**Kick-off: compact rodless air cylinder, 150 mm stroke**

Builders of small assembly and test machines need to shift light parts sideways where there is no room for a piston rod to come out. Their customers' fitters maintain the machines. We want a rodless air cylinder for them, 3,000 a year.

**Work**
- Stroke 150 mm, +1/0.
- Carry 0.4 kg directly on the slider at 50 to 500 mm/s, with the speed set at the unit, and stop it at both ends without outside help.
- Lift 2.7 kg upright at 0.5 MPa. There the machine guides, stops and holds the load.
- Take a rolling moment of 0.05 N m about the line of travel. The load may turn no more than 4° either way.
- Give a 24 V signal within the last 5 mm of travel, at whichever end the fitter chooses.

**Air and surroundings**
- Supply 0.5 MPa, at most 0.7; test pressure 1.05. It must start unloaded at 0.2 MPa.
- No air may escape along the travel, because light parts lie beside it.
- Indoors, -10 to 60 °C.

**Room and mass**
- 310 mm long over the fittings, 30 mm out from the mounting plate and 45 mm high, piped from the ends. Hoses and the sensor lead are not counted.
- At most 350 g.

**What it fits**
- Machine plates with four screws on 218 x 14 mm: M3 from the front or M4 from behind.
- Load plates with four M3 screws, 20 mm along the travel by 15 mm across, on top of the slider or on its front. The plates may overhang the slider's ends.
- 4 mm hose and M5 fittings. On some machines only the top of the unit can be reached for piping.

**Upkeep**
Seals and bearings must be replaceable on a bench with hand tools.

The designer's answer:

## What the slider has to pull and stop

The upright lift sets the force: 2.7 kg x 9.81 = 26.5 N, plus an estimated 3 N of friction. The carried load sets the stop: with a slider of about 56 g, 0.456 kg at 500 mm/s holds 0.057 J. The rolling moment is small, but a round tube alone cannot resist it.

## Getting force out of a closed tube

| Option | What it means here | Verdict |
|---|---|---|
| Slotted tube with sealing band | A slot of at least 150 mm, so over 300 mm of sealing lip beside the parts | Leaks where the brief forbids it |
| Cord over two pulleys | Two sliding cord seals, and pulleys where the end ports belong | More wear points |
| Magnets through the wall | Closed tube; the force is limited by the magnets | Chosen |

The bore follows from thrust:

| Bore | Thrust at 0.5 MPa | Thrust at 0.7 MPa |
|---|---|---|
| 8 mm | 25.1 N, below the load | 35.2 N |
| **10 mm** | **39.3 N** | **55.0 N** |
| 12 mm | 56.5 N | 79.2 N, all of which the magnets would have to hold |

With 10 mm, 39.3 - 29.5 = 9.8 N remains to accelerate 2.7 kg. With 0.07 kg of slider and piston counted too, that gives about 3.3 m/s², so 500 mm/s is reached in about 38 mm.

The tube is 12 mm outside, in non-magnetic stainless steel. Each magnet stack has three axially magnetised rings, 3 mm thick, between four 1.5 mm soft steel yokes: 15 mm in all. Like poles face each other across the two middle yokes, which sends the flux out through the wall. The coupling is rated at 53.9 N. I estimate breakaway at 64 N, and 58 N at 60 °C, both to be tested.

## Bearings on both sides of the wall

The magnets also pull the piston sideways, by an estimated 12 N. Two acetal rings of 9.9 mm hold it within 0.05 mm of centre, while its metal is only 9.4 mm across.

Outside, two acetal bushes flank the stack. A 53.9 N pull at the top load face, 14 mm above the axis, tips the slider with 755 N mm. Over 19.3 mm between bearing middles that is 39 N per bush, or 0.8 MPa on 12 x 4.3 mm. Grease-filled felt rings behind the bushes wipe the tube.

## Keeping the load level

A 6 mm guide rod under the tube would fit the height. It needs a second pair of bearings kept parallel to the tube, and the sensor would still need a carrier. A flat rail under the slider does both jobs. Two strips stand 0.4 mm above it and touch only when the load rolls, after about 2°, or 3° with all the bearing play. The moment then puts at most 0.05 / 0.010 = 5 N on a strip's outer edge, 10 mm to the side of the axis.

## Stopping short of the end blocks

The piston lands on urethane bumpers, and the slider then runs on against the magnets' pull. The spigots that stop the piston end 21.35 mm in from the outer faces, and the piston is 33 mm over its bumpers: 226 - 42.7 - 33 = 150.3 mm of stroke. The slider then has 2.35 mm left to the block.

0.4 kg at 500 mm/s brings 0.057 J. I take the magnets' pull to grow as a sine, with the 4.5 mm from pole to pole as its half wave and 64 N as its peak. By estimate the stop then needs 1.7 mm, or 68° of that wave: 64 x 4.5 / π x (1 - cos 68°) = 57 N mm, which is 0.057 J. At 60 °C, with 58 N, it needs 1.8 mm.

This is why the slider is only 36 mm long. With 38 mm, and bushes 1 mm longer, the stop would have 1.35 mm, in which the magnets absorb about 0.04 J. That is enough for 0.4 kg at 400 mm/s, but at 500 mm/s the slider would hit the block.

## Ends that hold tube, air and machine

Length: 150 stroke + 36 slider + 2 x 2.5 gap + 2 x 17.5 block = 226 mm. The mounting screws stand 4 mm inside the outer faces, which gives the 218 mm pitch.

An M20 x 1 ring pulls each tube end into its block through a snap ring. At 2 N m it clamps with about 2 / (0.2 x 0.02) = 500 N, against 82 N of end force at test pressure.

A spigot turned in one piece with the block would save a joint. But the recess leaves 4.5 mm beside it, and a threading bar with its insert needs 5.5 mm. So the spigot is separate, bonded in, and its flange is clamped under the tube's end.

Each block has an M5 port in its end and another on top, which is plugged when not used.

## Speed, signal and lead

Bought elbow valves at the end ports throttle the exhaust and take 4 mm hose. A bought solid-state switch sits in the rail's groove. The stacks alone would give it two signals, so a small magnet in the slider's underside fills the dip between them. By estimate the switch then turns on 3 mm before the end. One rail screw at each end blocks the groove, so a 28 mm window at mid-length lets the 22 mm switch in. Its lead does not move, and is tied in a hank under the rail.

## Pieces and processes for 3,000 a year

| Piece | Material | Process and what it asks |
|---|---|---|
| Rail | 6063-T6, anodised | Extruded with its groove; sawn, milled, drilled |
| Slider body | 6063-T6, anodised | Extruded hollow; bore finished after the load holes |
| End blocks | 6061-T6, nickel | Bar, turned recess, milled holes |
| Spigots | 6061-T6, nickel | Turned |
| Attachment rings | 6061-T6 | Turned; slot for a face spanner |
| Tube | Stainless 304 | Drawn tube, ends turned |
| Piston shaft | Stainless 303, cold-drawn | Turned |
| Piston ends | Brass C360, nickel | Turned; slot for a screwdriver |
| Yokes | DC01, zinc | Stamped flat rings |
| Spacers | 5052-H32, anodised | Stamped |
| Wear rings, strips | Acetal | Injection moulded; gates kept off the running fits |
| Bumpers | TPU | Injection moulded |
| Piston seal | NBR | Rubber moulded |
| Lubricant retainers | Felt | Die cut |

Bought: magnets, circlips, snap rings, O-rings, screws, plugs, valves, switch and tie.

## Assembly and service

1. Stack the piston on its shaft, then fit seal and bumpers.
2. Load the slider between two circlips. The last spacer is picked by thickness to leave no more than 0.05 mm of play at each end. Fit the sensing magnet, which stays in only the right way round, then the strips.
3. Push the piston into the tube and slide the slider on until the stacks register.
4. Fit rings, snap rings and end covers finger-tight. Screw on the rail, whose flat face lines up both blocks.
5. Tighten the rings and lock them with set screws through the rail. Add valves and switch.

Service reverses this with hex keys, circlip pliers, a face spanner, a small screwdriver for the snap rings and two 4 mm screwdrivers for the piston. The spigots stay in their blocks.

The piston's ends are set in removable threadlocker, and each has a slot in the button that holds its bumper. Flats for a spanner would cut into the collars that back the seal, which are only 1 and 1.5 mm wide. By estimate a joint takes 0.25 N m to undo. That puts about 250 / (1 x 3.5² / 4) = 82 MPa on the slot's sides, which brass C360 bears: it yields at about 120 MPa even when soft. The shaft's necks behind its threads, 1.8 mm across, take up to 16 x 250 / (π x 1.8³) = 218 MPa in shear. Annealed 303 would twist there, so the shaft is turned from cold-drawn bar with a yield strength of at least 400 MPa, or about 230 MPa in shear. That is only 5% more, on an estimated torque: the torque has to be measured, and a stronger bar or a weaker threadlocker chosen to suit. One open joint frees both wear rings: the yokes and magnets slide off the shaft, and must go back in the same order and the same way round, with fresh threadlocker on the thread. The joint has to be tested against the end stops.

## Check against the brief

| Target | Verdict |
|---|---|
| Stroke 150 +1/0 | 150.3 mm at nominal sizes, which leaves 0.3 mm for scatter. Not shown for every unit: the tolerances of tube, spigots and piston have to be added up |
| 0.4 kg at 50 to 500 mm/s, own stop | Met by estimate: from 500 mm/s the stop needs 1.7 mm, or 1.8 mm at 60 °C, and has 2.35 mm; to be tested, as is even running at 50 mm/s |
| Lift 2.7 kg at 0.5 MPa | Met by estimate once moving: 39.3 N against about 30 N. Not shown from rest, where friction may take 12 N at most: it has to be measured, and the seal's squeeze reduced if it takes more |
| Roll 0.05 N m, 4° | Met: about 3° at most |
| Signal in last 5 mm, either end | 3 mm estimated; to be tested |
| 0.7 MPa supply | Missed by 1 N if the slider is blocked: 55.0 N against the rated 53.9 N. By estimate the coupling still holds; to be tested. Stronger magnet rings must lift the rating to at least 55.0 N; their grade has to be worked out, and they will pull the piston harder sideways |
| 1.05 MPa test | Tube met: 1.05 x 5 / 1 = 5.3 MPa, against a yield strength of about 205 MPa. Bonded joints to be leak-tested. Missed for the bought valves, which are rated for 1 MPa: a type rated for at least 1.05 MPa has to be found. Or may the unit be tested before they go on? The buyer has yet to say |
| Start at 0.2 MPa | 15.7 N available; to be tested |
| No air along the travel | Met: closed tube |
| -10 to 60 °C | To be tested |
| 310 x 30 x 45 mm | Met with the elbows turned up or down: 279 x 26 x 40 mm |
| 350 g | Met by estimate: 300 g |
| Machine plates, load plates, piping | Met, except that a plate on top cannot overhang a block whose top port is in use, and one that reaches past a block needs that end's elbow turned down. The load faces stand 1 mm beyond the blocks. Question to the buyer: may the plate go on the slider's front where the top ports are used? |
| Bench service | Met, except that the piston's two wear rings aren't shown to come free: undoing the joint takes 218 of the necks' 230 MPa, by estimate. Bar and threadlocker to be settled as above; the threadlocked joints to be tested against the end stops |

Weak spots: the block is only 1 mm thick beside the M20 thread at the front. The ring's clamp puts 500 x tan 30° / 2π = 46 N of hoop pull there, about 17 MPa over 1 x 2.7 mm. The top port's thread leaves 0.5 mm of metal to the ring's recess, and its drilling bares 1.1 mm of the spigot's 2 mm shank on one side, so the bond there depends on the leak test and stays open until then. The front load holes break into the slider's bore, where the bushes cover them.

## Coupling and valves too weak

The model that follows doesn't have the stronger magnet rings yet. Without them it misses a target of the brief, so they hold up its release. So do valves rated for the test pressure, unless the buyer lets the unit be tested before they go on.

design.py (build123d, millimetres) builds the pieces and their assembly, and ends with product, the parts list, where each made piece names the folder of its shop programs. Its other words: bodies: what moves as one, the first standing still; joins: how the copies of a body hold; joints: a tree, each at 0 in the pose drawn; holds_by: the pair that keeps a setting, or hand, or load; flexible: thin and springy; stops: copies that meet at the end of a range; couples: gears, screws, belts and cables; cables: drawn only; order: each copy with the way it comes from, and how far; show: about six seconds of the product at work; stands: false if it is held, hung or bolted down; mounted: what a wall, door or bench holds; in_place: wound, tied or threaded where it sits; carries: the load of its use; yearly: how many are made in a year; spec: the ratings, loads, sizes and flows of such a product; drives: what moves each axis; tools: tool points with their payload. Part 1 of 2:

FILE: design.py
"""Magnetically coupled rodless air cylinder, direct mount with switch rail: 10 mm bore, 150 mm stroke."""

import math

from build123d import *


# Cylinder
BORE, TUBE_D, STROKE = 10, 12, 150
END_GAP = 2.5  # slider to end block at either end of the nominal stroke
OVERTRAVEL = 0.15  # at each end, so that every cylinder of a lot makes its full stroke, +1/0
PRESSURE, MAX_PRESSURE, PROOF_PRESSURE = 0.5, 0.7, 1.05  # MPa
COUPLING_FORCE = 53.9  # N, rated; the two stacks of N48H rings let go at about 64, and at 58 when 60 C warm
# Once the piston has landed, the coupling stops 0.4 kg from 500 mm/s in about 1.7 mm, or 1.8 when warm, before the slider reaches the block
PAYLOAD, LIFTED = 0.4, 2.7  # kg on the slider itself, and upright on an outside guide
LEAD_IN, SMALL_LEAD_IN = 0.3, 0.2

# ISO metric threads: diameter, pitch, tap drill
M2_5, M3, M4, M5, M20_FINE = (2.5, 0.45, 2.05), (3, 0.5, 2.5), (4, 0.7, 3.3), (5, 0.8, 4.2), (20, 1, 18.9)
DRILL_POINT = 140

# End blocks; lengths count from the outer face
BLOCK_L, BLOCK_W, BLOCK_H, BLOCK_CHAMFER = 17.5, 25, 26, 0.5
BASE_Y = 14  # tube axis to mounting face
FRONT_Y = BASE_Y - BLOCK_W
MID_Y = BASE_Y - BLOCK_W / 2
GROOVE_Y = 8.5  # switch groove, sensing magnet, one wear strip and one rail screw lie in this plane
MOUNT_X, MOUNT_PITCH, MOUNT_D, MOUNT_THREAD_L = 4, 14, 3.5, 6  # M3 bolts from the front, or M4 from the mounting face
CBORE_D, MOUNT_CBORE_L = 6.5, 3.2  # for ISO 4762 M3 heads
PORT_X, PORT_THREAD_L, CROSS_DRILL_L = 9, 6, 12.5  # air ports M5 x 0.8
RECESS_FLOOR, RECESS_THREAD_L = 12, 3.5
SPIGOT_SEAT_D, SPIGOT_SEAT_L, SPIGOT_SHANK_L = 6, 2.3, 2
SPIGOT_SHANK_D = SPIGOT_SEAT_D - 0.05
FLANGE_D, FLANGE_T = TUBE_D, 1.5
TUBE_SEAT = RECESS_FLOOR + FLANGE_T
SPIGOT_D, SPIGOT_BORE, SPIGOT_BORE_L = BORE - 0.1, 5, 7
GASKET_ID, GASKET_CORD = 7.5, 1.5  # O-ring, squeezed 20%
GASKET_X, GASKET_GROOVE_W, GASKET_GROOVE_D = 18, 2, 7.6
SET_SCREW_X, SET_SCREW_Y = 13.4, -2.6  # locks the ring; it goes in through the rail, beside the lengthwise hole
SET_SCREW_L, SET_TIP_D, SET_THREAD_L, SET_DRILL_L = 3, 1.9, 5, 6
RAIL_SCREW_X, RAIL_SCREW_L = 9, 8  # set in removable threadlocker, as are the rings' set screws
RAIL_SCREW_Y = (GROOVE_Y, -6)
RAIL_THREAD_L, RAIL_DRILL_L = 7.5, 9
HEAD_D, HEAD_H, HEAD_KEY, HEAD_SOCKET_L = 5.5, 3, 2.5, 1.65  # ISO 4762 M3
PLUG_L, PLUG_SUNK, PLUG_THREAD_L, PLUG_KEY = 5, 0.5, 7, 2.5  # ISO 4026 M5, set in thread sealant

# Slider
SLIDER_L, SLIDER_W, SLIDER_H, SLIDER_CHAMFER = 36, 24, 25.5, 1
SLIDER_TOP = 14  # tube axis to the upper load face
SLIDER_UNDER = SLIDER_H - SLIDER_TOP
SLIDER_BORE = 20
LOAD_PITCH = (20, 15)  # four M3 in each of the two load faces
LOAD_THREAD_L, LOAD_DRILL_L = 4, 4.8  # a screw meets the thread's end before it can reach a wear ring

# Inside of the slider and its underside
CLIP_GROOVE_D, CLIP_GROOVE_W = 21, 1.1  # DIN 472 groove for a 20 mm bore
CLIP_T, CLIP_ID, CLIP_GAP, CLIP_EYE, CLIP_EYE_ANGLE = 1, 15, 5, 1.5, 28
SPACER_T, SPACER_ID = 1.5, 13.4
STACK_OD = SLIDER_BORE - 0.1
BUSH_L, BUSH_ID, DRAFT, GATE_FLAT = 6.85, TUBE_D + 0.2, 0.5, 0.3
WIPER_OD, WIPER_ID, WIPER_T = 18, TUBE_D - 0.2, 3
WIPER_RECESS_L, WIPER_CORNER_R = 2.55, 0.4
STACK_PLAY = 0.05  # between wear ring and spacer, which carry the thrust; the last spacer is picked from strip of 1.3 to 1.7 to leave no more
STRIP_L, STRIP_W, STRIP_T, STRIP_R = 28, 5, 1.1, 0.5  # 0.4 above the rail, which leaves the slider some 5 degrees of roll
PEG_PITCH, PEG_HOLE_D, PEG_HOLE_L, PEG_L = 12, 2.5, 2.3, 2
PEG_D = PEG_HOLE_D + 0.1  # over the corners, which crush in the hole; once the rail is on, it keeps the strips from coming out
# The sensing magnet's poles lie along the stroke, turned against the middle outer magnet's, which so draws it into its pocket (the wrong way round it is thrown out)
# It fills the dip in the stacks' stray field: the switch sees one window, over 4 mT within 9 mm of the slider's middle, and side lobes of 2.4 mT; this bore has no shield
SENSE_L, SENSE_W, SENSE_H = 2, 3, 2.5
SENSE_POCKET_W, SENSE_POCKET_H = SENSE_W + 0.1, SENSE_H + 0.1

# Magnet stacks: like poles face each other across each yoke, and the outer stack is reversed against the inner
MAGNETS, MAGNET_T, YOKE_T = 3, 3, 1.5
POLE_PITCH = MAGNET_T + YOKE_T
STACK_L = MAGNETS * POLE_PITCH + YOKE_T
INNER_YOKE_OD, INNER_MAGNET_OD, INNER_ID = 9.4, 9.3, 3.1
OUTER_YOKE_ID, OUTER_MAGNET_OD, OUTER_MAGNET_ID = 12.7, 19.8, 12.8
SPACER_X = STACK_L / 2 + BUSH_L + STACK_PLAY
CLIP_X = SPACER_X + SPACER_T
CLIP_GROOVE_X = CLIP_X + CLIP_T - CLIP_GROOVE_W

# Piston; lengths of a piston end count from the stack
PISTON_D, PISTON_END_L = 9.4, 7
GUIDE_OD, GUIDE_ID, GUIDE_W, GUIDE_SPLIT, GUIDE_FLAT = BORE - 0.1, 6.9, 2.4, 1, 0.5
GUIDE_SEAT_D, GUIDE_SEAT_L = GUIDE_ID, GUIDE_W + 0.1  # the split ring hugs its seat, so its wall alone centres the seal against the magnets' side pull
SEAL_Z, SEAL_GROOVE_W, SEAL_GROOVE_D = 4, 2, 5.4
SEAL_OD, SEAL_W, SEAL_WAIST, SEAL_FOOT = 10.4, 1.5, 0.9, 0.8  # squeezed 0.2 a side, lightly enough to start at 0.16 MPa; the air presses it tighter
BUMPER_OD, BUMPER_T, NECK_D = 9, 2, 3
VENT_W, VENT_L = 1.2, 0.4  # grooves that let air past the seated bumper
BUTTON_D, BUTTON_L, BUTTON_CHAMFER = 4, 1.5, 0.6
BUTTON_SLOT_W, BUTTON_SLOT_L = 0.9, 1  # a 0.8 x 4 screwdriver in each end opens the piston for new wear rings
SHAFT_D, SHAFT_L, SHANK_L = 3, 25, 16.4
RELIEF_D, RELIEF_W = 1.8, 1.1  # cold-drawn bar with a yield strength of at least 400 MPa, so that these necks bear the torque that opens the piston
PILOT_L, PISTON_THREAD_L, PISTON_DRILL_L = 1.2, 5.7, 6.4

# Overall
LENGTH = STROKE + SLIDER_L + 2 * (END_GAP + BLOCK_L)
TUBE_L = LENGTH - 2 * TUBE_SEAT
PISTON_L = STACK_L + 2 * (PISTON_END_L + BUMPER_T)
SPIGOT_END = (LENGTH - STROKE - PISTON_L) / 2 - OVERTRAVEL  # the bumpers land on the spigots and so set the stroke
SPIGOT_L = SPIGOT_END - RECESS_FLOOR

# Tube ends
TUBE_MOUTH_D, TUBE_MOUTH_L = 11, 1.4  # a 20 degree cone that opens wider than the seal (10.4) and the fitted gasket (10.6)
STOP_Z, STOP_GROOVE_W, STOP_GROOVE_D = 1.4, 1.1, 11.5
STOP_T, STOP_OD, STOP_GAP = 1, 14.1, 2
RING_L, RING_PROUD, RING_CHAMFER = 5.6, 0.5, 0.5
RING_BORE, RING_POCKET_D = TUBE_D + 0.2, STOP_OD + 0.2
RING_START = BLOCK_L + RING_PROUD - RING_L
RING_POCKET_L = TUBE_SEAT + STOP_Z + STOP_T - RING_START
RING_LAND_D, RING_LAND_L, RING_THREAD_Z = 18.6, 2.2, 2.4  # the set screw bears on the land
RING_SLOT_W, RING_SLOT_L = 2.5, 1

# Rail
RAIL_W, RAIL_T, RAIL_H, RAIL_CHAMFER = 24, 7, 8, 0.5
RIB_ROOT, RIB_TIP = 6, 4
RAIL_HOLE_D, RAIL_HOLE_Z, RAIL_PLUG_DRILL_L = 3.5, 4, 9.5
GROOVE_D, GROOVE_MOUTH, GROOVE_Z, GROOVE_EDGE_R = 4.2, 3, 4.5, 0.4  # takes 4 mm round cylinder switches
WINDOW_L, WINDOW_W = 28, 4.4  # the groove's lips are cut away at mid-length, where switches go in and come out
ACCESS_D = 3  # passes the rings' set screws wherever the rail lies within its own screws' play
RAIL_FLOOR = 1.3  # under the screw heads

# Speed valves; heights count from the port face
STUD_L, COLLAR_D, COLLAR_H = 3.5, 7.5, 2.5
SWIVEL_D, SWIVEL_H, STEM_D = 10, 9, 6.5
HEX_AF, HEX_H = 7, 4
SHOULDER_D, SHOULDER_H = 5, 1.5  # the stem tapers from its hexagon to the lock nut
NUT_AF, NUT_H = 6, 2
KNOB_D, KNOB_H, KNOB_Z, KNURLS, KNURL_W = 5.5, 5.5, 21, 12, 0.35
ELBOW_Z = COLLAR_H + SWIVEL_H / 2
HEX_Z = COLLAR_H + SWIVEL_H
NUT_Z = HEX_Z + HEX_H + SHOULDER_H
ELBOW_NECK_D, BARREL_D, BARREL_FROM, BARREL_TO = 7.5, 9, 6.5, 15.5
HOSE_D, RELEASE_D, RELEASE_IN, RELEASE_OUT = 4, 6, 3, 1
RELEASE_OVAL, RELEASE_T, VALVE_EDGE_R = (11, 10), 1.5, 0.5
AIRWAY_D, CHAMBER_D, SEAT_Z, CHAMBER_TOP = 2, 4, 4, 10  # inside of the valve
NEEDLE_LIFT, NEEDLE_TIP_D, NEEDLE_TIP_L = 1.5, 1, 2
ELBOW_LEAN = (17, 174)

# Switch and lead
SWITCH_L, SWITCH_D, SWITCH_KEEL, SWITCH_H = 22, 4.1, 2.8, 5.2
SWITCH_BEYOND = 6  # from the slider's middle at the right end of the stroke, so that it turns on 3 mm before that end
SWITCH_SCREW_X, SWITCH_SCREW_L = -8.5, 4
LEAD_D = 2.4
BEND_R = 3 * LEAD_D
TIE_X, TIE_Y, TIE_ID, TIE_W, TIE_T, TIE_HEAD = 101, 3, 6, 2.5, 1, (4, 3, 4)
LEFT_LOOP, UPPER_LOOP, LOWER_LOOP = (88, 3), (115, 6), (116, 9)  # middles of the hank's loops: one at the left, two at the right

# Heights over the floor: the hank lies under the rail
TIE_Z = TIE_ID / 2 + TIE_T
RAIL_Z = 2 * TIE_Z
AXIS_Z = RAIL_Z + RAIL_H + BLOCK_H / 2


def thread(size, start, end, male=False):
    return {"male": male, "d": size[0], "pitch": size[1], "from": list(start), "to": list(end)}


def point_length(d):
    return d / 2 / math.tan(math.radians(DRILL_POINT / 2))


def lathe(*points):
    """A half section of (diameter, z) points, ready to revolve about Z."""
    with BuildSketch(Plane.XZ, mode=Mode.PRIVATE) as section:
        with BuildLine():
            Polyline([(d / 2, z) for d, z in points], close=True)
        make_face()
    return section.sketch


def tapped_hole(size, thread_l, drill_l):
    """A blind tapped hole with its chamfer and drill point, entering at z = 0 toward -Z."""
    d, _, core = size
    with BuildPart(mode=Mode.PRIVATE) as hole:
        revolve(lathe((0, 0), (d + 2 * SMALL_LEAD_IN, 0), (d, -SMALL_LEAD_IN), (d, -thread_l), (core, -thread_l), (core, -drill_l), (0, -drill_l - point_length(core))), Axis.Z)
    return hole.part


def flat_ring(outer, inner, thickness):
    with BuildPart() as ring:
        with BuildSketch():
            Circle(outer / 2)
            Circle(inner / 2, mode=Mode.SUBTRACT)
        extrude(amount=thickness)
    return ring.part


def rail_section():
    """Seen along the rail: y across, z up from the crown of the rib."""
    under = RAIL_H - RAIL_T
    with BuildSketch(mode=Mode.PRIVATE) as section:
        with Locations((MID_Y, under)):
            Rectangle(RAIL_W, RAIL_T, align=(Align.CENTER, Align.MIN))
        chamfer(section.vertices().group_by(Axis.Y)[0], RAIL_CHAMFER)
        Polygon((MID_Y - RIB_ROOT / 2, under), (MID_Y - RIB_TIP / 2, 0), (MID_Y + RIB_TIP / 2, 0), (MID_Y + RIB_ROOT / 2, under), align=None)
        with Locations((GROOVE_Y, GROOVE_Z)):
            Circle(GROOVE_D / 2, mode=Mode.SUBTRACT)
            Rectangle(GROOVE_MOUTH, GROOVE_Z, align=(Align.CENTER, Align.MAX), mode=Mode.SUBTRACT)
        fillet([v for v in section.vertices() if abs(abs(v.X - GROOVE_Y) - GROOVE_MOUTH / 2) < 0.01], GROOVE_EDGE_R)
        with Locations((MID_Y, RAIL_HOLE_Z)):
            Circle(RAIL_HOLE_D / 2, mode=Mode.SUBTRACT)
    return section.sketch


def block_section():
    with BuildSketch(mode=Mode.PRIVATE) as section:
        with Locations((MID_Y, 0)):
            Rectangle(BLOCK_W, BLOCK_H)
        chamfer(section.vertices(), BLOCK_CHAMFER)
    return section.sketch


def slider_section():
    with BuildSketch(mode=Mode.PRIVATE) as section:
        with Locations((0, SLIDER_TOP)):
            Rectangle(SLIDER_W, SLIDER_H, align=(Align.CENTER, Align.MAX))
        chamfer(section.vertices(), SLIDER_CHAMFER)
    return section.sketch


RAIL_SCREWS = [(side * (LENGTH / 2 - RAIL_SCREW_X), y) for side in (-1, 1) for y in RAIL_SCREW_Y]
SET_SCREWS = [(side * (LENGTH / 2 - SET_SCREW_X), SET_SCREW_Y) for side in (-1, 1)]


def make_rail():
    with BuildPart() as rail:
        extrude(Plane.YZ * rail_section(), LENGTH / 2, both=True)
        with Locations(*[Plane((x, y, 0), z_dir=(0, 0, -1)) for x, y in RAIL_SCREWS]):
            CounterBoreHole(MOUNT_D / 2, CBORE_D / 2, RAIL_H - RAIL_FLOOR)
        with Locations(*SET_SCREWS):
            Hole(ACCESS_D / 2)
        with BuildSketch():
            with Locations((0, GROOVE_Y)):
                SlotOverall(WINDOW_L, WINDOW_W)
        extrude(amount=GROOVE_Z, mode=Mode.SUBTRACT)
        with Locations(*[Plane((side * LENGTH / 2, MID_Y, RAIL_HOLE_Z), z_dir=(side, 0, 0)) for side in (-1, 1)]):
            add(tapped_hole(M5, PLUG_THREAD_L, RAIL_PLUG_DRILL_L), mode=Mode.SUBTRACT)
    return rail.part


def make_left_end_block():
    """Origin on the tube's axis in the outer face; the tube leaves toward +X."""
    d, _, core = M20_FINE
    thread_end, seat_end = BLOCK_L - RECESS_THREAD_L, RECESS_FLOOR - SPIGOT_SEAT_L
    with BuildPart() as block:
        extrude(Plane.YZ * block_section(), BLOCK_L)
        # Recess for the attachment ring, M20 x 1, and the spigot's seat
        recess = lathe((0, seat_end), (SPIGOT_SEAT_D, seat_end), (SPIGOT_SEAT_D, RECESS_FLOOR - SMALL_LEAD_IN), (SPIGOT_SEAT_D + 2 * SMALL_LEAD_IN, RECESS_FLOOR),
                       (core, RECESS_FLOOR), (core, thread_end), (d, thread_end), (d, BLOCK_L), (0, BLOCK_L))
        revolve(Plane.YZ * recess, Axis.X, mode=Mode.SUBTRACT)
        # Air way: axial port and cross port
        with Locations(Plane((0, 0, 0), z_dir=(-1, 0, 0))):
            add(tapped_hole(M5, PORT_THREAD_L, RECESS_FLOOR), mode=Mode.SUBTRACT)
        with Locations((PORT_X, 0, BLOCK_H / 2)):
            add(tapped_hole(M5, PLUG_THREAD_L, CROSS_DRILL_L), mode=Mode.SUBTRACT)
        # Mounting holes
        heights = (-MOUNT_PITCH / 2, MOUNT_PITCH / 2)
        with Locations(*[Plane((MOUNT_X, FRONT_Y, z), z_dir=(0, -1, 0)) for z in heights]):
            CounterBoreHole(MOUNT_D / 2, CBORE_D / 2, MOUNT_CBORE_L)
        with Locations(*[Plane((MOUNT_X, BASE_Y, z), z_dir=(0, 1, 0)) for z in heights]):
            add(tapped_hole(M4, MOUNT_THREAD_L, 2 * MOUNT_THREAD_L), mode=Mode.SUBTRACT)
        # Rail screws, and the set screw that locks the ring
        with Locations(*[Plane((RAIL_SCREW_X, y, -BLOCK_H / 2), z_dir=(0, 0, -1)) for y in RAIL_SCREW_Y]):
            add(tapped_hole(M3, RAIL_THREAD_L, RAIL_DRILL_L), mode=Mode.SUBTRACT)
        with Locations(Plane((SET_SCREW_X, SET_SCREW_Y, -BLOCK_H / 2), z_dir=(0, 0, -1))):
            add(tapped_hole(M2_5, SET_THREAD_L, SET_DRILL_L), mode=Mode.SUBTRACT)
    return block.part


def make_right_end_block():
    with BuildPart() as block:
        add(make_left_end_block())
        mirror(about=Plane.YZ, mode=Mode.REPLACE)
    return block.part


def make_spigot():
    """Carries the tube and its gasket, and stops the piston; z = 0 lies on the floor of the block's recess."""
    groove, groove_end = GASKET_X - RECESS_FLOOR, GASKET_X + GASKET_GROOVE_W - RECESS_FLOOR
    bore_end = SPIGOT_L - SPIGOT_BORE_L
    step = point_length(SPIGOT_BORE - M5[2])
    with BuildPart() as spigot:
        revolve(lathe((M5[2], -SPIGOT_SHANK_L), (SPIGOT_SHANK_D - 2 * LEAD_IN, -SPIGOT_SHANK_L), (SPIGOT_SHANK_D, LEAD_IN - SPIGOT_SHANK_L), (SPIGOT_SHANK_D, 0),
                      (FLANGE_D, 0), (FLANGE_D, FLANGE_T), (SPIGOT_D, FLANGE_T),
                      (SPIGOT_D, groove), (GASKET_GROOVE_D, groove), (GASKET_GROOVE_D, groove_end), (SPIGOT_D, groove_end), (SPIGOT_D, SPIGOT_L - LEAD_IN), (SPIGOT_D - 2 * LEAD_IN, SPIGOT_L),
                      (SPIGOT_BORE, SPIGOT_L), (SPIGOT_BORE, bore_end), (M5[2], bore_end - step)), Axis.Z)
    return spigot.part


def make_cylinder_tube():
    with BuildPart() as tube:
        end = [(BORE, TUBE_MOUTH_L), (TUBE_MOUTH_D, 0), (TUBE_D - 2 * SMALL_LEAD_IN, 0), (TUBE_D, SMALL_LEAD_IN)]
        revolve(lathe(*end, *[(d, TUBE_L - z) for d, z in reversed(end)]), Axis.Z)
        with Locations((0, 0, STOP_Z), (0, 0, TUBE_L - STOP_Z - STOP_GROOVE_W)):
            add(flat_ring(TUBE_D + 1, STOP_GROOVE_D, STOP_GROOVE_W), mode=Mode.SUBTRACT)
    return tube.part


def make_attachment_ring():
    """Tightened to 2 N m, it draws the tube onto the spigot's flange through the stop ring; the slot takes the wrench."""
    with BuildPart() as ring:
        revolve(lathe((RING_POCKET_D + 2 * LEAD_IN, 0), (RING_LAND_D - 2 * LEAD_IN, 0), (RING_LAND_D, LEAD_IN), (RING_LAND_D, RING_LAND_L), (M20_FINE[0], RING_THREAD_Z),
                      (M20_FINE[0], RING_L - RING_CHAMFER), (M20_FINE[0] - 2 * RING_CHAMFER, RING_L), (RING_BORE, RING_L), (RING_BORE, RING_POCKET_L), (RING_POCKET_D, RING_POCKET_L), (RING_POCKET_D, LEAD_IN)), Axis.Z)
        with Locations((0, 0, RING_L)):
            Box(2 * M20_FINE[0], RING_SLOT_W, 2 * RING_SLOT_L, mode=Mode.SUBTRACT)
    return ring.part


LOAD_HOLES = [(i * LOAD_PITCH[0] / 2, j * LOAD_PITCH[1] / 2) for i in (-1, 1) for j in (-1, 1)]
PEG_HOLES = [(i * PEG_PITCH / 2, j * GROOVE_Y) for i in (-1, 1) for j in (-1, 1)]


def make_slider_body():
    """Origin in the middle of the bore."""
    with BuildPart() as slider:
        extrude(Plane.YZ * slider_section(), SLIDER_L / 2, both=True)
        with Locations(Plane.YZ):
            Hole(SLIDER_BORE / 2)
        chamfer(slider.edges().filter_by(GeomType.CIRCLE), LEAD_IN)
        with Locations(*[Plane.YZ.offset(side * (CLIP_GROOVE_X + CLIP_GROOVE_W / 2)) for side in (-1, 1)]):
            Cylinder(CLIP_GROOVE_D / 2, CLIP_GROOVE_W, mode=Mode.SUBTRACT)
        with Locations(*[Plane((x, v, SLIDER_TOP)) for x, v in LOAD_HOLES], *[Plane((x, -SLIDER_W / 2, v), z_dir=(0, -1, 0)) for x, v in LOAD_HOLES]):
            add(tapped_hole(M3, LOAD_THREAD_L, LOAD_DRILL_L), mode=Mode.SUBTRACT)
        # Underside: peg holes of the wear strips, and the sensing magnet's pocket over the switch groove
        with Locations(*[Plane((x, y, -SLIDER_UNDER), z_dir=(0, 0, -1)) for x, y in PEG_HOLES]):
            Hole(PEG_HOLE_D / 2, PEG_HOLE_L)
        with BuildSketch(Plane.XY.offset(-SLIDER_UNDER)):
            with Locations((0, GROOVE_Y)):
                SlotCenterToCenter(SENSE_L, SENSE_POCKET_W)
        extrude(amount=SENSE_POCKET_H, mode=Mode.SUBTRACT)
    return slider.part


def make_outer_yoke():
    return flat_ring(STACK_OD, OUTER_YOKE_ID, YOKE_T)


def make_inner_yoke():
    return flat_ring(INNER_YOKE_OD, INNER_ID, YOKE_T)


def make_spacer():
    return flat_ring(STACK_OD, SPACER_ID, SPACER_T)


def make_lubricant_retainer():
    return flat_ring(WIPER_OD, WIPER_ID, WIPER_T)


def make_slider_wear_ring():
    """The slider's plain bearing; z = 0 lies on the stack, and the recess takes the lubricant retainer."""
    taper = 2 * math.tan(math.radians(DRAFT))
    land = BUSH_L - WIPER_RECESS_L
    with BuildPart() as bush:
        revolve(lathe((BUSH_ID, 0), (STACK_OD, 0), (STACK_OD - taper * BUSH_L, BUSH_L), (WIPER_OD + taper * WIPER_RECESS_L, BUSH_L), (WIPER_OD, land), (BUSH_ID + taper * land, land)), Axis.Z)
        fillet(bush.edges().filter_by(GeomType.CIRCLE).group_by(Axis.Z)[1].sort_by(SortBy.RADIUS)[-1], WIPER_CORNER_R)
        # A flat keeps the gate's scar off the slider's bore
        with Locations(Pos(GATE_FLAT - STACK_OD / 2, 0, 0) * Rot(0, DRAFT, 0)):
            Box(2, STACK_OD, 3 * BUSH_L, align=(Align.MAX, Align.CENTER, Align.CENTER), mode=Mode.SUBTRACT)
    return bush.part


def make_wear_strip():
    """Bears on the rail against roll; z = 0 lies on the slider's underside."""
    with BuildPart() as strip:
        with BuildSketch():
            RectangleRounded(STRIP_L, STRIP_W, STRIP_R)
        extrude(amount=-STRIP_T)
        chamfer(strip.edges().group_by(Axis.Z)[0], LEAD_IN)
        with BuildSketch():
            with GridLocations(PEG_PITCH, 0, 2, 1):
                RegularPolygon(PEG_D / 2, 6)
        extrude(amount=PEG_L)
        chamfer(strip.edges().group_by(Axis.Z)[-1], LEAD_IN)
    return strip.part


def make_piston_shaft():
    end, shank = SHAFT_L / 2, SHANK_L / 2
    d, tip = M2_5[0], (M2_5[0] - RELIEF_D) / 2
    half = [(SHAFT_D, shank - SMALL_LEAD_IN), (SHAFT_D - 2 * SMALL_LEAD_IN, shank), (RELIEF_D, shank), (RELIEF_D, shank + RELIEF_W), (d, shank + RELIEF_W), (d, end - tip), (RELIEF_D, end), (0, end)]
    with BuildPart() as shaft:
        revolve(lathe(*[(dia, -z) for dia, z in reversed(half)], *half), Axis.Z)
    return shaft.part


def make_piston_end():
    """Screws on the shaft and clamps the stack at z = 0; carries wear ring, seal and bumper."""
    neck_end = PISTON_END_L + BUMPER_T
    tip = neck_end + BUTTON_L
    seal_end = SEAL_Z + SEAL_GROOVE_W
    with BuildPart() as end:
        revolve(lathe((0, 0), (GUIDE_SEAT_D - 2 * LEAD_IN, 0), (GUIDE_SEAT_D, LEAD_IN), (GUIDE_SEAT_D, GUIDE_SEAT_L), (PISTON_D, GUIDE_SEAT_L), (PISTON_D, SEAL_Z),
                      (SEAL_GROOVE_D, SEAL_Z), (SEAL_GROOVE_D, seal_end), (PISTON_D, seal_end), (PISTON_D, PISTON_END_L - LEAD_IN), (PISTON_D - 2 * LEAD_IN, PISTON_END_L),
                      (NECK_D, PISTON_END_L), (NECK_D, neck_end), (BUTTON_D, neck_end), (BUTTON_D, tip), (0, tip)), Axis.Z)
        chamfer(end.edges().group_by(Axis.Z)[-1], BUTTON_CHAMFER)
        with Locations((0, 0, tip)):
            Box(2 * BUTTON_D, BUTTON_SLOT_W, 2 * BUTTON_SLOT_L, mode=Mode.SUBTRACT)
        with Locations(Plane((0, 0, 0), z_dir=(0, 0, -1))):
            add(tapped_hole(M2_5, PISTON_THREAD_L, PISTON_DRILL_L), mode=Mode.SUBTRACT)
            Hole(INNER_ID / 2, PILOT_L)
    return end.part


def make_piston_wear_ring():
    with BuildPart() as ring:
        add(flat_ring(GUIDE_OD, GUIDE_ID, GUIDE_W))
        Box(GUIDE_OD, GUIDE_SPLIT, GUIDE_W, align=(Align.MIN, Align.CENTER, Align.MIN), mode=Mode.SUBTRACT)
        # A flat keeps the gate's scar off the tube's bore
        with Locations((GUIDE_FLAT - GUIDE_OD / 2, 0, 0)):
            Box(GUIDE_FLAT, GUIDE_OD, GUIDE_W, align=(Align.MAX, Align.CENTER, Align.MIN), mode=Mode.SUBTRACT)
    return ring.part


def make_piston_seal():
    """Two-way seal, at its free size: a round sealing bead on a flat foot, with a groove in each face."""
    foot, bead = SEAL_GROOVE_D / 2, (SEAL_OD - SEAL_W) / 2
    with BuildPart() as seal:
        with BuildSketch(Plane.XZ):
            with Locations((foot, 0)):
                Rectangle(SEAL_FOOT, SEAL_W, align=(Align.MIN, Align.CENTER))
                Rectangle(bead - foot, SEAL_WAIST, align=(Align.MIN, Align.CENTER))
            with Locations((bead, 0)):
                Circle(SEAL_W / 2)
        revolve(axis=Axis.Z)
    return seal.part


def make_bumper():
    with BuildPart() as bumper:
        add(flat_ring(BUMPER_OD, NECK_D, BUMPER_T))
        with Locations((0, 0, BUMPER_T)):
            Box(2 * BUMPER_OD, VENT_W, 2 * VENT_L, mode=Mode.SUBTRACT)
    return bumper.part


# Bought parts


def make_outer_magnet():
    return flat_ring(OUTER_MAGNET_OD, OUTER_MAGNET_ID, MAGNET_T)


def make_inner_magnet():
    return flat_ring(INNER_MAGNET_OD, INNER_ID, MAGNET_T)


def make_sensing_magnet():
    """Magnetised along X."""
    with BuildPart() as magnet:
        Box(SENSE_L, SENSE_W, SENSE_H, align=(Align.CENTER, Align.CENTER, Align.MIN))
        chamfer(magnet.edges(), SMALL_LEAD_IN)
    return magnet.part


def make_circlip():
    with BuildPart() as clip:
        with BuildSketch():
            Circle(CLIP_GROOVE_D / 2)
            Circle(CLIP_ID / 2, mode=Mode.SUBTRACT)
            Rectangle(CLIP_GROOVE_D, CLIP_GAP, align=(Align.MIN, Align.CENTER), mode=Mode.SUBTRACT)
            with PolarLocations((CLIP_ID + SLIDER_BORE) / 4, 2, start_angle=-CLIP_EYE_ANGLE, angular_range=2 * CLIP_EYE_ANGLE, endpoint=True):
                Circle(CLIP_EYE / 2, mode=Mode.SUBTRACT)
        extrude(amount=CLIP_T)
    return clip.part


def make_stop_ring():
    with BuildPart() as ring:
        add(flat_ring(STOP_OD, STOP_GROOVE_D, STOP_T))
        Box(STOP_OD, STOP_GAP, STOP_T, align=(Align.MIN, Align.CENTER, Align.MIN), mode=Mode.SUBTRACT)
    return ring.part


def make_tube_gasket():
    with BuildPart() as ring:
        Torus((GASKET_ID + GASKET_CORD) / 2, GASKET_CORD / 2)
    return ring.part


def set_screw(d, length, key):
    """ISO 4026; origin in the middle of the top face."""
    with BuildPart() as screw:
        Cylinder(d / 2, length, align=(Align.CENTER, Align.CENTER, Align.MAX))
        chamfer(screw.edges().group_by(Axis.Z)[0], 0.12 * d)
        with BuildSketch():
            RegularPolygon(key / 2, 6, major_radius=False)
        extrude(amount=-0.39 * length, mode=Mode.SUBTRACT)
    return screw.part


def make_rail_screw():
    """ISO 4762 M3; origin under the head."""
    with BuildPart() as screw:
        Cylinder(HEAD_D / 2, HEAD_H, align=(Align.CENTER, Align.CENTER, Align.MIN))
        Cylinder(M3[0] / 2, RAIL_SCREW_L, align=(Align.CENTER, Align.CENTER, Align.MAX))
        chamfer(screw.edges().group_by(Axis.Z)[-1] + screw.edges().group_by(Axis.Z)[0], LEAD_IN)
        with BuildSketch(Plane.XY.offset(HEAD_H)):
            RegularPolygon(HEAD_KEY / 2, 6, major_radius=False)
        extrude(amount=-HEAD_SOCKET_L, mode=Mode.SUBTRACT)
    return screw.part


def hexagon(across_flats, height):
    """A hexagon from z = 0 with its corners turned off at 30 degrees."""
    corners = across_flats / math.cos(math.radians(30))
    drop = (corners - across_flats + 0.4) / 2 * math.tan(math.radians(30))
    with BuildPart(mode=Mode.PRIVATE) as nut:
        with BuildSketch():
            RegularPolygon(across_flats / 2, 6, major_radius=False)
        extrude(amount=height)
        revolve(lathe((0, 0), (across_flats - 0.2, 0), (corners + 0.2, drop), (corners + 0.2, height - drop), (across_flats - 0.2, height), (0, height)), Axis.Z, mode=Mode.INTERSECT)
    return nut.part


def make_valve_stem():
    """Origin on the port face; the M5 stud points to -Z and the elbow to +X."""
    with BuildPart() as stem:
        revolve(lathe((0, -STUD_L), (M5[2], -STUD_L), (M5[0], 0.4 - STUD_L), (M5[0], 0), (COLLAR_D, 0), (COLLAR_D, COLLAR_H), (STEM_D, COLLAR_H), (STEM_D, NUT_Z - SHOULDER_H / 2), (SHOULDER_D, NUT_Z), (0, NUT_Z)), Axis.Z)
        with Locations((0, 0, HEX_Z)):
            add(hexagon(HEX_AF, HEX_H))
        revolve(lathe((0, -STUD_L), (AIRWAY_D, -STUD_L), (AIRWAY_D, SEAT_Z), (CHAMBER_D, SEAT_Z), (CHAMBER_D, CHAMBER_TOP), (M3[0], CHAMBER_TOP), (M3[0], NUT_Z), (0, NUT_Z)), Axis.Z, mode=Mode.SUBTRACT)
        with BuildSketch(Plane.YZ):
            with Locations((0, ELBOW_Z)):
                Circle(AIRWAY_D / 2)
        extrude(amount=STEM_D, mode=Mode.SUBTRACT)
    return stem.part


def make_valve_elbow():
    outward = Plane((0, 0, ELBOW_Z), x_dir=(0, 1, 0), z_dir=(1, 0, 0))
    with BuildPart() as elbow:
        with Locations((0, 0, ELBOW_Z)):
            Cylinder(SWIVEL_D / 2, SWIVEL_H)
        fillet(elbow.edges().filter_by(GeomType.CIRCLE), VALVE_EDGE_R)
        revolve(outward * lathe((0, 0), (ELBOW_NECK_D, 0), (ELBOW_NECK_D, BARREL_FROM - 1), (BARREL_D, BARREL_FROM), (BARREL_D, BARREL_TO), (0, BARREL_TO)), Axis(outward.origin, outward.z_dir))
        socket = lathe((0, 0), (AIRWAY_D, 0), (AIRWAY_D, SWIVEL_D / 2), (HOSE_D, SWIVEL_D / 2), (HOSE_D, BARREL_TO - RELEASE_IN), (RELEASE_D, BARREL_TO - RELEASE_IN), (RELEASE_D, BARREL_TO), (0, BARREL_TO))
        revolve(outward * socket, Axis(outward.origin, outward.z_dir), mode=Mode.SUBTRACT)
        with Locations((0, 0, ELBOW_Z)):
            Hole(STEM_D / 2)
    return elbow.part


def make_valve_release_collar():
    with BuildPart() as collar:
        with BuildSketch(Plane.YZ.offset(BARREL_TO + RELEASE_OUT)):
            with Locations((0, ELBOW_Z)):
                Ellipse(RELEASE_OVAL[0] / 2, RELEASE_OVAL[1] / 2)
        extrude(amount=RELEASE_T)
        fillet(collar.edges().group_by(Axis.X)[-1], VALVE_EDGE_R)
        with Locations(Plane((BARREL_TO - RELEASE_IN, 0, ELBOW_Z), z_dir=(1, 0, 0))):
            Cylinder(RELEASE_D / 2, RELEASE_IN + RELEASE_OUT, align=(Align.CENTER, Align.CENTER, Align.MIN))
            Hole(HOSE_D / 2)
    return collar.part


def make_valve_lock_nut():
    with BuildPart() as nut:
        with Locations((0, 0, NUT_Z)):
            add(hexagon(NUT_AF, NUT_H))
            Hole(M3[0] / 2)
    return nut.part


def make_valve_needle():
    """Screwed in by its lift, the cone shuts the seat."""
    tip = SEAT_Z + NEEDLE_LIFT - NEEDLE_TIP_L * (AIRWAY_D - NEEDLE_TIP_D) / (M3[0] - NEEDLE_TIP_D)
    with BuildPart() as needle:
        with Locations((0, 0, KNOB_Z)):
            Cylinder(KNOB_D / 2, KNOB_H, align=(Align.CENTER, Align.CENTER, Align.MIN))
        chamfer(needle.edges().filter_by(GeomType.CIRCLE), VALVE_EDGE_R)
        with BuildSketch(Plane.XY.offset(KNOB_Z)):
            with PolarLocations(KNOB_D / 2, KNURLS):
                Rectangle(KNURL_W, KNURL_W, rotation=45)
        extrude(amount=KNOB_H, mode=Mode.SUBTRACT)
        revolve(lathe((0, tip), (NEEDLE_TIP_D, tip), (M3[0], tip + NEEDLE_TIP_L), (M3[0], KNOB_Z), (0, KNOB_Z)), Axis.Z)
    return needle.part


def make_auto_switch():
    """Origin on the axis of its round back; the lead leaves at +X."""
    with BuildPart() as switch:
        with BuildSketch(Plane.YZ):
            Circle(SWITCH_D / 2)
            Rectangle(SWITCH_KEEL, SWITCH_H - SWITCH_D / 2, align=(Align.CENTER, Align.MAX))
        extrude(amount=SWITCH_L / 2, both=True)
        with Locations((SWITCH_SCREW_X, 0, 0)):
            Hole(M2_5[0] / 2)
    return switch.part


def make_cable_tie():
    with BuildPart() as tie:
        with BuildSketch(Plane.YZ):
            Circle(TIE_ID / 2 + TIE_T)
            Circle(TIE_ID / 2, mode=Mode.SUBTRACT)
        extrude(amount=TIE_W / 2, both=True)
        with Locations((0, -TIE_ID / 2, 0)):
            Box(*TIE_HEAD, align=(Align.CENTER, Align.MAX, Align.CENTER))
    return tie.part


# Places
HOME = -STROKE / 2  # middle of slider and piston
TO_RIGHT, TO_LEFT, UPWARD, ACROSS, REVERSED = Rot(0, 90, 0), Rot(0, -90, 0), Rot(180, 0, 0), Rot(0, 0, 90), Rot(0, 0, 180)
YOKE_X = [HOME - STACK_L / 2 + i * POLE_PITCH for i in range(MAGNETS + 1)]
MAGNET_X = [x + YOKE_T for x in YOKE_X[:-1]]
SWITCH_AT = (SWITCH_BEYOND - HOME, GROOVE_Y, RAIL_Z + GROOVE_Z - (GROOVE_D - SWITCH_D) / 2)
SWITCH_SCREW_TIP = RAIL_Z + GROOVE_Z + math.sqrt((GROOVE_D / 2) ** 2 - (SET_TIP_D / 2) ** 2)
SET_SCREW_TIP = AXIS_Z - math.sqrt((RING_LAND_D / 2) ** 2 - (SET_SCREW_Y + SET_TIP_D / 2) ** 2)


def on_axis(x, turn=TO_RIGHT):
    return Pos(x, 0, AXIS_Z) * turn


def in_blocks(depth):
    """Left and right, so far in from the outer faces, with z pointing inward."""
    return [on_axis(depth - LENGTH / 2), on_axis(LENGTH / 2 - depth, TO_LEFT)]


def about_stack(distance):
    """Left and right of the magnets' middle, with z pointing outward."""
    return [on_axis(HOME - distance, TO_LEFT), on_axis(HOME + distance)]


def both_ends(depth):
    return [depth - LENGTH / 2, LENGTH / 2 - depth]

VALVES = [Plane((side * LENGTH / 2, 0, AXIS_Z), x_dir=(0, -math.sin(math.radians(lean)), math.cos(math.radians(lean))), z_dir=(side, 0, 0)).location for side, lean in zip((-1, 1), ELBOW_LEAN)]

if __name__ == "__main__":
    rail, tube, slider_body = make_rail(), make_cylinder_tube(), make_slider_body()
    left_block, right_block, spigot = make_left_end_block(), make_right_end_block(), make_spigot()
    ring, stop_ring = make_attachment_ring(), make_stop_ring()
    gasket = make_tube_gasket()
    outer_yoke, outer_magnet, inner_yoke, inner_magnet = make_outer_yoke(), make_outer_magnet(), make_inner_yoke(), make_inner_magnet()
    bush, retainer, spacer, circlip = make_slider_wear_ring(), make_lubricant_retainer(), make_spacer(), make_circlip()
    strip, sensing_magnet, switch, tie = make_wear_strip(), make_sensing_magnet(), make_auto_switch(), make_cable_tie()
    shaft, piston_end, guide, seal, bumper = make_piston_shaft(), make_piston_end(), make_piston_wear_ring(), make_piston_seal(), make_bumper()
    stem, elbow, collar, lock_nut, needle = make_valve_stem(), make_valve_elbow(), make_valve_release_collar(), make_valve_lock_nut(), make_valve_needle()
    rail_screw, plug = make_rail_screw(), set_screw(M5[0], PLUG_L, PLUG_KEY)
    ring_screw, switch_screw = set_screw(M2_5[0], SET_SCREW_L, 1.3), set_screw(M2_5[0], SWITCH_SCREW_L, 1.3)
    assembly = Compound(children=[
        Location((0, 0, RAIL_Z)) * rail,  # Rail-1
        Location((-LENGTH / 2, 0, AXIS_Z)) * left_block,  # Left end block-1
        Location((LENGTH / 2, 0, AXIS_Z)) * right_block,  # Right end block-1
        *[place * spigot for place in in_blocks(RECESS_FLOOR)],  # Spigot
        on_axis(-TUBE_L / 2) * tube,  # Cylinder tube-1
        *[place * ring for place in in_blocks(RING_START)],  # Attachment ring
        *[place * ACROSS * stop_ring for place in in_blocks(RING_START + RING_POCKET_L - STOP_T)],  # Tube stop ring
        *[place * gasket for place in in_blocks(GASKET_X + GASKET_GROOVE_W / 2)],  # Tube gasket
        *[Pos(x, y, SET_SCREW_TIP - SET_SCREW_L) * UPWARD * ring_screw for x, y in SET_SCREWS],  # Ring set screw
        *[Pos(x, 0, AXIS_Z + BLOCK_H / 2 - PLUG_SUNK) * plug for x in both_ends(PORT_X)],  # Port plug
        *[Pos(x, MID_Y, RAIL_Z + RAIL_HOLE_Z) * turn * plug for x, turn in zip(both_ends(PLUG_SUNK), (TO_LEFT, TO_RIGHT))],  # Rail plug
        *[Pos(x, y, RAIL_Z + RAIL_H - RAIL_FLOOR) * UPWARD * rail_screw for x, y in RAIL_SCREWS],  # Rail screw
        on_axis(HOME) * shaft,  # Piston shaft-1
        *[on_axis(x) * inner_yoke for x in YOKE_X],  # Inner yoke
        *[on_axis(x) * inner_magnet for x in MAGNET_X],  # Inner magnet
        *[place * piston_end for place in about_stack(STACK_L / 2)],  # Piston end
        *[place * ACROSS * guide for place in about_stack(STACK_L / 2 + GUIDE_SEAT_L - GUIDE_W)],  # Piston wear ring
        on_axis(HOME - STACK_L / 2 - SEAL_Z - SEAL_GROOVE_W / 2) * seal,  # Piston seal-1
        *[place * ACROSS * bumper for place in about_stack(STACK_L / 2 + PISTON_END_L)],  # Bumper
        Location((HOME, 0, AXIS_Z)) * slider_body,  # Slider body-1
        *[on_axis(x) * outer_yoke for x in YOKE_X],  # Outer yoke
        *[on_axis(x) * outer_magnet for x in MAGNET_X],  # Outer magnet
        *[place * ACROSS * bush for place in about_stack(STACK_L / 2)],  # Slider wear ring
        *[place * retainer for place in about_stack(STACK_L / 2 + BUSH_L - WIPER_RECESS_L)],  # Lubricant retainer
        *[place * spacer for place in about_stack(SPACER_X)],  # Spacer
        *[place * ACROSS * circlip for place in about_stack(CLIP_X)],  # Circlip
        *[Pos(HOME, y, AXIS_Z - SLIDER_UNDER) * strip for y in (-GROOVE_Y, GROOVE_Y)],  # Wear strip
        Location((HOME, GROOVE_Y, AXIS_Z - SLIDER_UNDER)) * sensing_magnet,  # Sensing magnet-1
        *[place * stem for place in VALVES],  # Valve stem
        *[place * elbow for place in VALVES],  # Valve elbow
        *[place * collar for place in VALVES],  # Valve release collar
        *[place * lock_nut for place in VALVES],  # Valve lock nut
        *[place * needle for place in VALVES],  # Valve needle
        Location(SWITCH_AT) * REVERSED * switch,  # Auto switch-1
        Pos(SWITCH_AT[0] - SWITCH_SCREW_X, GROOVE_Y, SWITCH_SCREW_TIP - SWITCH_SCREW_L) * UPWARD * switch_screw,  # Switch screw-1
        Location((TIE_X, TIE_Y, TIE_Z)) * tie,  # Cable tie-1
    ])


def copies(name, count):
    return [f"{name}-{i + 1}" for i in range(count)]


def put(names, way, travel):
    return {"put": [names] if isinstance(names, str) else names, "from": way, "travel": travel}


def stack(side):
    return [f"{side} {kind}-{i + 1}" for i in range(MAGNETS + 1) for kind in ("yoke", "magnet")][:-1]


def recess_thread(way):
    return thread(M20_FINE, (way * BLOCK_L, 0, 0), (way * (BLOCK_L - RECESS_THREAD_L), 0, 0))


def waist(side, z, way):
    """One of the lead's four strands inside the tie."""
    return [TIE_X, TIE_Y + side * LEAD_D / 2, z], way


def half_turn(x, y, out, start_z, end_z):
    """The lead round the end of a loop, anticlockwise from above; out is +1 at a right end and -1 at a left."""
    return [([x, y - out * BEND_R, start_z], [out, 0, 0]), ([x + out * BEND_R, y, (start_z + end_z) / 2], [0, out, 0]), ([x, y + out * BEND_R, end_z], [-out, 0, 0])]


def valve_point(n, x, z):
    return [round(v, 2) for v in (VALVES[n] * Pos(x, 0, z)).position]


LEFT, RIGHT, BELOW, ABOVE = [-1, 0, 0], [1, 0, 0], [0, 0, -1], [0, 0, 1]
VALVE = "elbow speed control valve M5 x 0.8 with gasket, 4 mm push-in, meter-out, 1 MPa"
VALVE_PARTS = ("Valve stem", "Valve elbow", "Valve release collar", "Valve lock nut", "Valve needle")
NEEDLE_SHUT, NEEDLE_OPEN = -360 * NEEDLE_LIFT / M3[1], 720
TRAVEL = [-OVERTRAVEL, STROKE + OVERTRAVEL]
THRUST = round(PRESSURE * math.pi * BORE**2 / 4, 1)

# The switch's lead points away from the rail screw, drops out through the groove's mouth, and turns back to a tied hank under the rail's right end
# It is a flying lead without a plug; of its half metre, the hank holds two turns
LEAD_X = SWITCH_AT[0] - SWITCH_L / 2
TURN_X = LEAD_X - 2 * BEND_R
UNDER_RIB, UPPER, LOWER = RAIL_Z - LEAD_D / 2, TIE_Z + LEAD_D / 2, TIE_Z - LEAD_D / 2
LEAD = [([LEAD_X, GROOVE_Y, SWITCH_AT[2]], LEFT), *half_turn(TURN_X, GROOVE_Y - BEND_R, -1, UNDER_RIB, UNDER_RIB), ([LEFT_LOOP[0], LEFT_LOOP[1] - BEND_R, UPPER], RIGHT),
        waist(-1, UPPER, RIGHT), *half_turn(*UPPER_LOOP, 1, UPPER, UPPER), waist(1, UPPER, LEFT), *half_turn(*LEFT_LOOP, -1, UPPER, LOWER),
        waist(-1, LOWER, RIGHT), *half_turn(*LOWER_LOOP, 1, LOWER, LOWER), waist(1, LOWER, LEFT), ([*LEFT_LOOP, LOWER], LEFT)]

product = {
    "name": "Magnetically coupled rodless air cylinder, 10 mm bore, 150 mm stroke",
    "yearly": 3000,
    "pieces": {
        "Rail": {"folder": "rail", "material": "aluminium 6063-T6", "finish": "anodised aluminium"},
        "Left end block": {"folder": "left_end_block", "material": "aluminium 6061-T6", "finish": "nickel", "threads": [recess_thread(1)]},
        "Right end block": {"folder": "right_end_block", "material": "aluminium 6061-T6", "finish": "nickel", "threads": [recess_thread(-1)]},
        "Spigot": {"folder": "spigot", "material": "aluminium 6061-T6", "finish": "nickel"},
        "Cylinder tube": {"folder": "cylinder_tube", "material": "stainless steel 304", "finish": "polished stainless steel"},
        "Attachment ring": {"folder": "attachment_ring", "material": "aluminium 6061-T6", "finish": "aluminium",
                            "threads": [thread(M20_FINE, (0, 0, RING_THREAD_Z), (0, 0, RING_L - RING_CHAMFER), True)]},
        "Slider body": {"folder": "slider_body", "material": "aluminium 6063-T6", "finish": "anodised aluminium"},
        "Outer yoke": {"folder": "outer_yoke", "material": "steel DC01", "finish": "zinc steel"},
        "Inner yoke": {"folder": "inner_yoke", "material": "steel DC01", "finish": "zinc steel"},
        "Spacer": {"folder": "spacer", "material": "aluminium 5052-H32", "finish": "black anodised aluminium"},
        "Slider wear ring": {"folder": "slider_wear_ring", "material": "acetal (POM)", "finish": "white plastic"},
        "Lubricant retainer": {"folder": "lubricant_retainer", "material": "felt", "finish": "grey felt"},
        "Wear strip": {"folder": "wear_strip", "material": "acetal (POM)", "finish": "white plastic"},
        "Piston shaft": {"folder": "piston_shaft", "material": "stainless steel 303", "finish": "stainless steel",
                         "threads": [thread(M2_5, (0, 0, side * (SHANK_L / 2 + RELIEF_W)), (0, 0, side * SHAFT_L / 2), True) for side in (-1, 1)]},
        "Piston end": {"folder": "piston_end", "material": "brass C360", "finish": "nickel", "threads": [thread(M2_5, (0, 0, PILOT_L), (0, 0, PISTON_THREAD_L))]},
        "Piston wear ring": {"folder": "piston_wear_ring", "material": "acetal (POM)", "finish": "white plastic"},
        "Piston seal": {"folder": "piston_seal", "material": "rubber NBR", "finish": "black rubber"},
        "Bumper": {"folder": "bumper", "material": "TPU", "finish": "#d8b060 plastic"},
        "Outer magnet": {"bought": "NdFeB ring magnet N48H 19.8 x 12.8 x 3, axial", "material": "NdFeB", "finish": "nickel", "grams": 4},
        "Inner magnet": {"bought": "NdFeB ring magnet N48H 9.3 x 3.1 x 3, axial", "material": "NdFeB", "finish": "nickel", "grams": 1.4},
        "Sensing magnet": {"bought": "NdFeB block magnet N35H 3 x 2.5 x 2, magnetised through the 2", "material": "NdFeB", "finish": "nickel", "grams": 0.11},
        "Circlip": {"bought": "inverted internal circlip for a 20 mm bore, 1 thick", "material": "spring steel", "finish": "nickel", "grams": 1.2, "flexible": True},
        "Tube stop ring": {"bought": "flat wire snap ring for shafts SW 12 x 1", "material": "spring steel", "finish": "blackened steel", "grams": 0.35, "flexible": True},
        "Tube gasket": {"bought": "ORING 7.5x1.5", "material": "rubber NBR"},
        "Ring set screw": {"bought": "ISO4026 M2.5x3", "finish": "nickel"},
        "Port plug": {"bought": "ISO4026 M5x5", "finish": "steel"},
        "Rail plug": {"bought": "ISO4026 M5x5", "finish": "steel"},
        "Rail screw": {"bought": "ISO4762 M3x8", "finish": "nickel"},
        "Valve stem": {"bought": VALVE, "material": "brass", "finish": "brass", "grams": 4.3, "threads": [thread(M5, (0, 0, 0), (0, 0, -STUD_L), True), thread(M3, (0, 0, CHAMBER_TOP), (0, 0, NUT_Z))]},
        "Valve elbow": {"bought": VALVE, "material": "PBT", "finish": "black plastic", "grams": 1.2},
        "Valve release collar": {"bought": VALVE, "material": "acetal (POM)", "finish": "#2a62b8 plastic", "grams": 0.2},
        "Valve lock nut": {"bought": VALVE, "material": "brass", "finish": "nickel", "grams": 0.4, "threads": [thread(M3, (0, 0, NUT_Z), (0, 0, NUT_Z + NUT_H))]},
        "Valve needle": {"bought": VALVE, "material": "brass", "finish": "brass", "grams": 1.9, "threads": [thread(M3, (0, 0, ELBOW_Z), (0, 0, KNOB_Z), True)]},
        # The switch's grams leave out its lead, some 7 more
        "Auto switch": {"bought": "solid-state cylinder switch for 4 mm round groove, 3-wire, on at 4 mT along the groove, 4.5 to 28 V DC 40 mA, IP67, with lead", "material": "PBT", "finish": "dark grey plastic", "grams": 1,
                        "threads": [thread(M2_5, (SWITCH_SCREW_X, 0, SWITCH_D / 2 - SWITCH_H), (SWITCH_SCREW_X, 0, SWITCH_D / 2))]},
        "Switch screw": {"bought": "ISO4026 M2.5x4"},
        "Cable tie": {"bought": "cable tie 2.5 x 100, trimmed", "material": "PA6", "finish": "white plastic", "grams": 0.1, "flexible": True},
    },
    "bodies": {
        "frame": [],
        "piston": ["Piston shaft-1", "Piston seal-1", *stack("Inner"), *copies("Piston end", 2), *copies("Piston wear ring", 2), *copies("Bumper", 2)],
        "slider": ["Slider body-1", "Sensing magnet-1", *stack("Outer"), *copies("Slider wear ring", 2), *copies("Lubricant retainer", 2), *copies("Spacer", 2), *copies("Circlip", 2), *copies("Wear strip", 2)],
        "left needle": ["Valve needle-1"],
        "right needle": ["Valve needle-2"],
    },
    "joins": [
        *[[name, "Piston shaft-1", "glue"] for name in copies("Piston end", 2)],  # removable threadlocker; screwed on with 0.1 N m
        ["Spigot-1", "Left end block-1", "glue"], ["Spigot-2", "Right end block-1", "glue"],  # anaerobic retaining compound on pilot and flange, cured under a clamp and leak-tested
        *[[name, "Slider body-1", "press"] for name in copies("Wear strip", 2)],
    ],
